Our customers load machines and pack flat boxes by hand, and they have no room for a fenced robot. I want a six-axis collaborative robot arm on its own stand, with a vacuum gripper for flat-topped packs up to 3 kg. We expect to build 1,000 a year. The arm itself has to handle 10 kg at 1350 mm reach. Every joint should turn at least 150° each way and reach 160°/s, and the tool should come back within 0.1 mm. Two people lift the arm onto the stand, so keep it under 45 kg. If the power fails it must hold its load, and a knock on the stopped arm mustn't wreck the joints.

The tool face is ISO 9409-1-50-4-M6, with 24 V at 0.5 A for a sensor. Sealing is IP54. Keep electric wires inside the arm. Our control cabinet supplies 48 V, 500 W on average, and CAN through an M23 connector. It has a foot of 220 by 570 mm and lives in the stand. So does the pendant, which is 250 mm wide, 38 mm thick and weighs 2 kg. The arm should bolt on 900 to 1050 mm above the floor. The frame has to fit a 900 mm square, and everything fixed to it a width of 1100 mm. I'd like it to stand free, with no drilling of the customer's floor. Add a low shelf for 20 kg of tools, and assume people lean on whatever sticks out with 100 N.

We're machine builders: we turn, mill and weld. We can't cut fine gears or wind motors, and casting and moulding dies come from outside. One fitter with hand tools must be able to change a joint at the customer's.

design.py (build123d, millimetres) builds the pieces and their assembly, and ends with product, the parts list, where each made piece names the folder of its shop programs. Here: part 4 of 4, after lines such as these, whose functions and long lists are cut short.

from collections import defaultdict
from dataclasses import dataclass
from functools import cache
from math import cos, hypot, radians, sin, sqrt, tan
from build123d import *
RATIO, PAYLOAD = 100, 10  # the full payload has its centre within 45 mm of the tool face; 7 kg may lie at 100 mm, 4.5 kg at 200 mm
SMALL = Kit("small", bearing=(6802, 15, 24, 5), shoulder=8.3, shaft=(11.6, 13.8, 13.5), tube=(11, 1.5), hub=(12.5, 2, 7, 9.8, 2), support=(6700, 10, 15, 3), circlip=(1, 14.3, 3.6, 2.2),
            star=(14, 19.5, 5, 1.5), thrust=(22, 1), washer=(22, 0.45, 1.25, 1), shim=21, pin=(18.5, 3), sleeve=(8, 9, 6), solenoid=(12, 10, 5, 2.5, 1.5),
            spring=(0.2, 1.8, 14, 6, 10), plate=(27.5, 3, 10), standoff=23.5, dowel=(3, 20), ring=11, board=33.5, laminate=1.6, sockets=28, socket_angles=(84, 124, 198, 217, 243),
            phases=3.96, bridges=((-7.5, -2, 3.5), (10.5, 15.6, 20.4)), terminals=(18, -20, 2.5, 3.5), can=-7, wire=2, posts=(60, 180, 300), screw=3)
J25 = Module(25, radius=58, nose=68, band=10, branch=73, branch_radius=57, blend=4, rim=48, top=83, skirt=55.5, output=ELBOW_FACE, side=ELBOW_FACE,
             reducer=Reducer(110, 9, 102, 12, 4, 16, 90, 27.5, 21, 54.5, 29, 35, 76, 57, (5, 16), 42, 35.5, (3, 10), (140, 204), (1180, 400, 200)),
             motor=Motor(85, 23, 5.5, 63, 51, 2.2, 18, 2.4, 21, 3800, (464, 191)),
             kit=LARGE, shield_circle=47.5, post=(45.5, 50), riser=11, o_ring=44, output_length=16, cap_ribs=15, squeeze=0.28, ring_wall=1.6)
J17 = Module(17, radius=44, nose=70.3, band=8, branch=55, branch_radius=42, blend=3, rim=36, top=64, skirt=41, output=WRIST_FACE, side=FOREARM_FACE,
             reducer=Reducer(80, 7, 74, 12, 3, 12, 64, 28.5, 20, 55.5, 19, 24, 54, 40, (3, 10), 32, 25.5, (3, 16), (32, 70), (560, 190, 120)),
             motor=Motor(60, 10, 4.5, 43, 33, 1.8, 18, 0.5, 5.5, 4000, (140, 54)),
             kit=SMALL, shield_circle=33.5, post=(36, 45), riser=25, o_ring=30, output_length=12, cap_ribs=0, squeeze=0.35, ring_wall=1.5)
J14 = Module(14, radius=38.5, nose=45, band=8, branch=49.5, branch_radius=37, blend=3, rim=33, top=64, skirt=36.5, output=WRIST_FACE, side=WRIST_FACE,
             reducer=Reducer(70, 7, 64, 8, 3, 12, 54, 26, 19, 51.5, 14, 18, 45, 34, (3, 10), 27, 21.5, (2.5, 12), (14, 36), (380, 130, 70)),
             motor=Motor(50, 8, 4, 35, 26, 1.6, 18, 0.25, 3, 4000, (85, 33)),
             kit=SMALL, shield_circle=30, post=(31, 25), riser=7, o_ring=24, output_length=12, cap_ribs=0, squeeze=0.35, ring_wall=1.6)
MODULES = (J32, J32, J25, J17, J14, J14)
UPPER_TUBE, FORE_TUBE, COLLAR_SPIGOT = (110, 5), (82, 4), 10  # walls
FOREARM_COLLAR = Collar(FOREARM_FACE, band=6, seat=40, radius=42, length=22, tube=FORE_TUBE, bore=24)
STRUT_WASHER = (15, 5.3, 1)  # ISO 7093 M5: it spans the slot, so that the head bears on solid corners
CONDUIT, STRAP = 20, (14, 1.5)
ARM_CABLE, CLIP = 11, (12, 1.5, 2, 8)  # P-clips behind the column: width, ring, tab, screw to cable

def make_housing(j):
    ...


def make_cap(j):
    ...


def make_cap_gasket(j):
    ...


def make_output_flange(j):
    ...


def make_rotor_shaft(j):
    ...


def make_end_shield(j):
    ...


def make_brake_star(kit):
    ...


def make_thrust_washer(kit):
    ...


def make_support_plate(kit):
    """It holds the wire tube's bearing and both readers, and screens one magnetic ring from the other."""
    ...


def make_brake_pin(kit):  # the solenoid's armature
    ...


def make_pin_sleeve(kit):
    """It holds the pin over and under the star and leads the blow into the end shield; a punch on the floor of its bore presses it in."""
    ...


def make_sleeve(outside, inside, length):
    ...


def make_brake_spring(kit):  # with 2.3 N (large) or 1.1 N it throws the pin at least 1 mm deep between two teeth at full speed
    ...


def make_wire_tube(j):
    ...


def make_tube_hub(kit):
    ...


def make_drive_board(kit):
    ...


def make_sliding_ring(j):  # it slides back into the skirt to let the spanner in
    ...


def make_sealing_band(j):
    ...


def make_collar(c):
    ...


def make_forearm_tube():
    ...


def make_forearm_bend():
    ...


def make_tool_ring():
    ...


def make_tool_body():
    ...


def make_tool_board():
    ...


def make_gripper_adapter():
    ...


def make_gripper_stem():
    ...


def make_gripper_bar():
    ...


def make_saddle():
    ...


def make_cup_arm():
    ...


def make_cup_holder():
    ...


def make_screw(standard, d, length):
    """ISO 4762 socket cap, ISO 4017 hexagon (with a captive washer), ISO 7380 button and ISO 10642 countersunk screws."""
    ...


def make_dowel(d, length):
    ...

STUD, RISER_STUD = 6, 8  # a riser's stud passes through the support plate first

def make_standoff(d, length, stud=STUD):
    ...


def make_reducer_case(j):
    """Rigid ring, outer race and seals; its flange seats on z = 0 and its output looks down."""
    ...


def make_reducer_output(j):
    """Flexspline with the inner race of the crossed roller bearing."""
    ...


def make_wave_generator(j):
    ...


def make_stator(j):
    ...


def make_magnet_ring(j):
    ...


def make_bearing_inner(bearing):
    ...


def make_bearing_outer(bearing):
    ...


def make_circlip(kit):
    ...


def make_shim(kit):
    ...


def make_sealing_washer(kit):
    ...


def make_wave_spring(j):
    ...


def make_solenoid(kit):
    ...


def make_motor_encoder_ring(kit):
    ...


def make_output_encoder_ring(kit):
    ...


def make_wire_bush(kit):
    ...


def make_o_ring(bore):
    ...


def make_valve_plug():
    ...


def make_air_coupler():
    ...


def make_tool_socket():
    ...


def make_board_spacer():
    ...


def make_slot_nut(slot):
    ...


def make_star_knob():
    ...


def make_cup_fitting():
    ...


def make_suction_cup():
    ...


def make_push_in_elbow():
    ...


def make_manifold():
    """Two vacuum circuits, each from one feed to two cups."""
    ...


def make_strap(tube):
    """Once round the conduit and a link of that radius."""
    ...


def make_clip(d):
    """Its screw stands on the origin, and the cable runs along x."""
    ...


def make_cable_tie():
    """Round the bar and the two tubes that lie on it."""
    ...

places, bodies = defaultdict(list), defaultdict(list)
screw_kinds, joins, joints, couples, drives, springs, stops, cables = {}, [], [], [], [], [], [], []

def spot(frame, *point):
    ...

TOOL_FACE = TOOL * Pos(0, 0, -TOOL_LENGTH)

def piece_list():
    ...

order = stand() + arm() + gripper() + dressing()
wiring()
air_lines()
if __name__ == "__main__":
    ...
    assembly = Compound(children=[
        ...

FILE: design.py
        *[at * make_wire_tube(J25) for at in places["Wire tube 25"]],  # Wire tube 25
        *[at * make_sliding_ring(J25) for at in places["Sliding ring 25"]],  # Sliding ring 25
        *[at * make_standoff(4, 50) for at in places["Standoff M4x50"]],  # Standoff M4x50
        *[at * make_cap_gasket(J25) for at in places["Cap gasket 25"]],  # Cap gasket 25
        *[at * make_cap(J25) for at in places["Cap 25"]],  # Cap 25
        *[at * make_sealing_band(J25) for at in places["Sealing band 25"]],  # Sealing band 25
        *[at * make_forearm_bend() for at in places["Forearm bend"]],  # Forearm bend
        *[at * make_collar(FOREARM_COLLAR) for at in places["Forearm collar"]],  # Forearm collar
        *[at * make_forearm_tube() for at in places["Forearm tube"]],  # Forearm tube
        *[at * make_sealing_band(FOREARM_COLLAR) for at in places["Forearm band"]],  # Forearm band
        *[at * make_housing(J17) for at in places["Housing 17"]],  # Housing 17
        *[at * make_stator(J17) for at in places["Motor stator 17"]],  # Motor stator 17
        *[at * make_reducer_case(J17) for at in places["Reducer rigid ring 17"]],  # Reducer rigid ring 17
        *[at * make_reducer_output(J17) for at in places["Reducer flexspline 17"]],  # Reducer flexspline 17
        *[at * make_wave_generator(J17) for at in places["Reducer wave generator 17"]],  # Reducer wave generator 17
        *[at * make_rotor_shaft(J17) for at in places["Rotor shaft 17"]],  # Rotor shaft 17
        *[at * make_magnet_ring(J17) for at in places["Motor rotor 17"]],  # Motor rotor 17
        *[at * make_bearing_inner(SMALL.bearing) for at in places["Small bearing inner ring"]],  # Small bearing inner ring
        *[at * make_bearing_outer(SMALL.bearing) for at in places["Small bearing outer ring"]],  # Small bearing outer ring
        *[at * make_end_shield(J17) for at in places["End shield 17"]],  # End shield 17
        *[at * make_o_ring(SMALL.bearing[2]) for at in places["Small bearing O-ring"]],  # Small bearing O-ring
        *[at * make_circlip(SMALL) for at in places["Small circlip"]],  # Small circlip
        *[at * make_brake_star(SMALL) for at in places["Small brake star"]],  # Small brake star
        *[at * make_wave_spring(J14) for at in places["Wave spring"]],  # Wave spring
        *[at * make_shim(SMALL) for at in places["Small shim"]],  # Small shim
        *[at * make_support_plate(SMALL) for at in places["Small support plate"]],  # Small support plate
        *[at * make_solenoid(SMALL) for at in places["Small brake solenoid"]],  # Small brake solenoid
        *[at * make_brake_spring(SMALL) for at in places["Small brake spring"]],  # Small brake spring
        *[at * make_brake_pin(SMALL) for at in places["Small brake pin"]],  # Small brake pin
        *[at * make_standoff(3, 10) for at in places["Standoff M3x10"]],  # Standoff M3x10
        *[at * make_standoff(3, 25, RISER_STUD) for at in places["Riser M3x25"]],  # Riser M3x25
        *[at * make_thrust_washer(SMALL) for at in places["Small thrust washer"]],  # Small thrust washer
        *[at * make_pin_sleeve(SMALL) for at in places["Small pin sleeve"]],  # Small pin sleeve
        *[at * make_bearing_inner(SMALL.support) for at in places["Small tube bearing inner ring"]],  # Small tube bearing inner ring
        *[at * make_bearing_outer(SMALL.support) for at in places["Small tube bearing outer ring"]],  # Small tube bearing outer ring
        *[at * make_motor_encoder_ring(SMALL) for at in places["Small motor encoder ring"]],  # Small motor encoder ring
        *[at * make_output_encoder_ring(SMALL) for at in places["Small output encoder ring"]],  # Small output encoder ring
        *[at * make_output_flange(J17) for at in places["Output flange 17"]],  # Output flange 17
        *[at * make_o_ring(J17.o_ring) for at in places["O-ring 17"]],  # O-ring 17
        *[at * make_tube_hub(SMALL) for at in places["Small tube hub"]],  # Small tube hub
        *[at * make_wire_tube(J17) for at in places["Wire tube 17"]],  # Wire tube 17
        *[at * make_wire_bush(SMALL) for at in places["Small wire bush"]],  # Small wire bush
        *[at * make_sliding_ring(J17) for at in places["Sliding ring 17"]],  # Sliding ring 17
        *[at * make_standoff(3, 45) for at in places["Standoff M3x45"]],  # Standoff M3x45
        *[at * make_drive_board(SMALL) for at in places["Small drive board"]],  # Small drive board
        *[at * make_cap_gasket(J17) for at in places["Cap gasket 17"]],  # Cap gasket 17
        *[at * make_cap(J17) for at in places["Cap 17"]],  # Cap 17
        *[at * make_sealing_washer(SMALL) for at in places["Small sealing washer"]],  # Small sealing washer
        *[at * make_housing(J14) for at in places["Housing 14"]],  # Housing 14
        *[at * make_stator(J14) for at in places["Motor stator 14"]],  # Motor stator 14
        *[at * make_reducer_case(J14) for at in places["Reducer rigid ring 14"]],  # Reducer rigid ring 14
        *[at * make_reducer_output(J14) for at in places["Reducer flexspline 14"]],  # Reducer flexspline 14
        *[at * make_wave_generator(J14) for at in places["Reducer wave generator 14"]],  # Reducer wave generator 14
        *[at * make_rotor_shaft(J14) for at in places["Rotor shaft 14"]],  # Rotor shaft 14
        *[at * make_magnet_ring(J14) for at in places["Motor rotor 14"]],  # Motor rotor 14
        *[at * make_end_shield(J14) for at in places["End shield 14"]],  # End shield 14
        *[at * make_standoff(3, 7, RISER_STUD) for at in places["Riser M3x7"]],  # Riser M3x7
        *[at * make_standoff(3, 25) for at in places["Standoff M3x25"]],  # Standoff M3x25
        *[at * make_output_flange(J14) for at in places["Output flange 14"]],  # Output flange 14
        *[at * make_o_ring(J14.o_ring) for at in places["O-ring 14"]],  # O-ring 14
        *[at * make_wire_tube(J14) for at in places["Wire tube 14"]],  # Wire tube 14
        *[at * make_sliding_ring(J14) for at in places["Sliding ring 14"]],  # Sliding ring 14
        *[at * make_cap_gasket(J14) for at in places["Cap gasket 14"]],  # Cap gasket 14
        *[at * make_cap(J14) for at in places["Cap 14"]],  # Cap 14
        *[at * make_sealing_band(J17) for at in places["Sealing band 17"]],  # Sealing band 17
        *[at * make_sealing_band(J14) for at in places["Sealing band 14"]],  # Sealing band 14
        *[at * make_tool_body() for at in places["Tool body"]],  # Tool body
        *[at * make_board_spacer() for at in places["Board spacer"]],  # Board spacer
        *[at * make_tool_board() for at in places["Tool board"]],  # Tool board
        *[at * make_tool_socket() for at in places["Tool socket"]],  # Tool socket
        *[at * make_tool_ring() for at in places["Tool ring"]],  # Tool ring
        *[at * make_gripper_adapter() for at in places["Gripper adapter"]],  # Gripper adapter
        *[at * make_dowel(6, 12) for at in places["Dowel 6x12"]],  # Dowel 6x12
        *[at * make_gripper_stem() for at in places["Gripper stem"]],  # Gripper stem
        *[at * make_slot_nut(5) for at in places["Slot nut M5"]],  # Slot nut M5
        *[at * make_gripper_bar() for at in places["Gripper bar"]],  # Gripper bar
        *[at * make_sleeve(*STRUT_WASHER) for at in places["Strut washer"]],  # Strut washer
        *[at * make_manifold() for at in places["Vacuum manifold"]],  # Vacuum manifold
        *[at * make_saddle() for at in places["Saddle"]],  # Saddle
        *[at * make_cup_arm() for at in places["Cup arm"]],  # Cup arm
        *[at * make_star_knob() for at in places["Star knob"]],  # Star knob
        *[at * make_cup_holder() for at in places["Cup holder"]],  # Cup holder
        *[at * make_cup_fitting() for at in places["Cup fitting"]],  # Cup fitting
        *[at * make_suction_cup() for at in places["Suction cup"]],  # Suction cup
        *[at * make_push_in_elbow() for at in places["Push-in elbow"]],  # Push-in elbow
        *[at * make_strap(FORE_TUBE[0] / 2) for at in places["Conduit strap"]],  # Conduit strap
        *[at * make_cable_tie() for at in places["Cable tie"]],  # Cable tie
        *[at * make_strap(J25.radius + 0.3) for at in places["Elbow strap"]],  # Elbow strap
        *[at * make_clip(CONDUIT) for at in places["Conduit clip"]],  # Conduit clip
        *[at * make_clip(ARM_CABLE) for at in places["Cable clip"]],  # Cable clip
        *[at * make_valve_plug() for at in places["Valve plug"]],  # Valve plug
        *[at * make_air_coupler() for at in places["Air coupler"]],  # Air coupler
        *[at * make_dowel(3, 10) for at in places["Dowel 3x10"]],  # Dowel 3x10
        *[at * make_dowel(3, 20) for at in places["Dowel 3x20"]],  # Dowel 3x20
        *[at * make_dowel(4, 30) for at in places["Dowel 4x30"]],  # Dowel 4x30
        *[at * make_dowel(5, 16) for at in places["Dowel 5x16"]],  # Dowel 5x16
        *[at * make_dowel(6, 16) for at in places["Dowel 6x16"]],  # Dowel 6x16
        *[at * make_screw(4017, 3, 12) for at in places["Hexagon screw M3x12"]],  # Hexagon screw M3x12
        *[at * make_screw(4017, 4, 14) for at in places["Hexagon screw M4x14"]],  # Hexagon screw M4x14
        *[at * make_screw(4017, 5, 18) for at in places["Hexagon screw M5x18"]],  # Hexagon screw M5x18
        *[at * make_screw(4017, 6, 22) for at in places["Hexagon screw M6x22"]],  # Hexagon screw M6x22
        *[at * make_screw(4762, 2, 6) for at in places["Cap screw M2x6"]],  # Cap screw M2x6
        *[at * make_screw(4762, 2, 12) for at in places["Cap screw M2x12"]],  # Cap screw M2x12
        *[at * make_screw(4762, 2.5, 12) for at in places["Cap screw M2.5x12"]],  # Cap screw M2.5x12
        *[at * make_screw(4762, 3, 6) for at in places["Cap screw M3x6"]],  # Cap screw M3x6
        *[at * make_screw(4762, 3, 8) for at in places["Cap screw M3x8"]],  # Cap screw M3x8
        *[at * make_screw(4762, 3, 10) for at in places["Cap screw M3x10"]],  # Cap screw M3x10
        *[at * make_screw(4762, 3, 12) for at in places["Cap screw M3x12"]],  # Cap screw M3x12
        *[at * make_screw(4762, 3, 16) for at in places["Cap screw M3x16"]],  # Cap screw M3x16
        *[at * make_screw(4762, 4, 10) for at in places["Cap screw M4x10"]],  # Cap screw M4x10
        *[at * make_screw(4762, 4, 12) for at in places["Cap screw M4x12"]],  # Cap screw M4x12
        *[at * make_screw(4762, 4, 16) for at in places["Cap screw M4x16"]],  # Cap screw M4x16
        *[at * make_screw(4762, 4, 30) for at in places["Cap screw M4x30"]],  # Cap screw M4x30
        *[at * make_screw(4762, 5, 20) for at in places["Cap screw M5x20"]],  # Cap screw M5x20
        *[at * make_screw(4762, 5, 25) for at in places["Cap screw M5x25"]],  # Cap screw M5x25
        *[at * make_screw(4762, 5, 30) for at in places["Cap screw M5x30"]],  # Cap screw M5x30
        *[at * make_screw(4762, 6, 12) for at in places["Cap screw M6x12"]],  # Cap screw M6x12
        *[at * make_screw(4762, 8, 25) for at in places["Cap screw M8x25"]],  # Cap screw M8x25
        *[at * make_screw(4762, 10, 35) for at in places["Cap screw M10x35"]],  # Cap screw M10x35
        *[at * make_screw(7380, 3, 8) for at in places["Button screw M3x8"]],  # Button screw M3x8
        *[at * make_screw(7380, 4, 10) for at in places["Button screw M4x10"]],  # Button screw M4x10
        *[at * make_screw(7380, 5, 10) for at in places["Button screw M5x10"]],  # Button screw M5x10
        *[at * make_screw(7380, 6, 10) for at in places["Button screw M6x10"]],  # Button screw M6x10
        *[at * make_screw(10642, 3, 16) for at in places["Countersunk screw M3x16"]],  # Countersunk screw M3x16
        *[at * make_screw(10642, 8, 30) for at in places["Countersunk screw M8x30"]],  # Countersunk screw M8x30
    ])

    product = {
        "name": "Six-axis collaborative robot arm on a stand",
        "yearly": 1000,
        "pieces": piece_list(),
        "bodies": dict(bodies),
        "joins": joins,
        "joints": joints,
        "couples": couples,
        "drives": drives,
        "springs": springs,
        "stops": stops,
        "tools": [{"on": "Tool body-1", "at": spot(TOOL_FACE), "payload_kg": PAYLOAD}],
        # 48 V, 10 A lasting and 30 A peak, and the CAN bus come from the cabinet, which holds the fuse and a braking chopper (51 V, 2 ohm), through the base socket;
        # its shell earths the base. The red and black pair and the blue and white pair run from board to board through every wire tube and side window, and end
        # on the tool board: 2.5 mm2 up to J3, 1.5 mm2 behind the 15 A fuse of J3 for the wrist's 12 A, and 0.25 mm2 behind the 2 A fuse of J6 for the tool.
        # Each drive board steps 48 V down to 12 V 0.05 A (gate drivers) and to 5 V 0.25 A (encoders, comparator, and 3.3 V 0.1 A for controller and CAN).
        # Its three half bridges feed the motor by three black leads: 30 A lasting and 45 A for a second on a large board, 5.5 A and 11 A on a small one.
        # Through a reducer that passes 72% this gives 310 and 464 N m at J1 and J2, and 36 and 72 N m at J4; J3, J5 and J6 need 25, 6 and 6 A at their peak.
        # Its brake switch gives the solenoid 48 V by the red twin lead, full for 0.1 s to lift the pin and then pulsed at a quarter. Its inputs take the readers'
        # grey leads and the white lead of the winding's thermistor. The tool board gives 24 V 0.5 A and the signals to the tool socket.
        # The stop buttons on cabinet and pendant give a stop of category 1: the drives brake the arm, so that the pins meet standing stars, and after 1 s the safety
        # relay's own timer drops two contactors in series, which cut the supply and lay the arm on the 2 ohm, which no braking motor holds up. Under 43 V
        # a comparator on each board shuts the gate drivers and the brake switch off, whatever the controller does, and the pins drop. The cabinet's 24 V outputs
        # close the valves to let a pack go, and don't change at a stop. Without current the valves stand open, so that the cups keep their load.
        "cables": cables,
        "order": order,
        "show": [{"move": {f"brake {k + 1}": j.kit.stroke for k, j in enumerate(MODULES)}, "seconds": 0.3},
                 {"move": {"J2": -22, "J3": -66, "J4": 38, "J5": -12}, "seconds": 1.4},
                 {"move": {"J2": -58, "J3": -66, "J4": 2, "J6": 45}, "seconds": 1},
                 {"move": {"J2": -25, "J3": -86, "J4": 55}, "seconds": 0.9},
                 {"move": {"J1": -180, "J5": 25, "J6": -135}, "seconds": 1.8},
                 {"move": {"J2": -60, "J3": -78, "J4": 12, "J5": -12}, "seconds": 1}],
        "spec": {"grams": 38500 + 1000 + 87000,  # the arm; gripper and stand estimated
                 "volts": 48, "watts": 500, "ip": 54, "mates": [["Tool body-1", "PCD 50"]],
                 "loads": [{"on": "Tool body-1", "newtons": round(9.81 * PAYLOAD), "way": [0, 0, -1], "at": spot(TOOL_FACE)}]},
    }
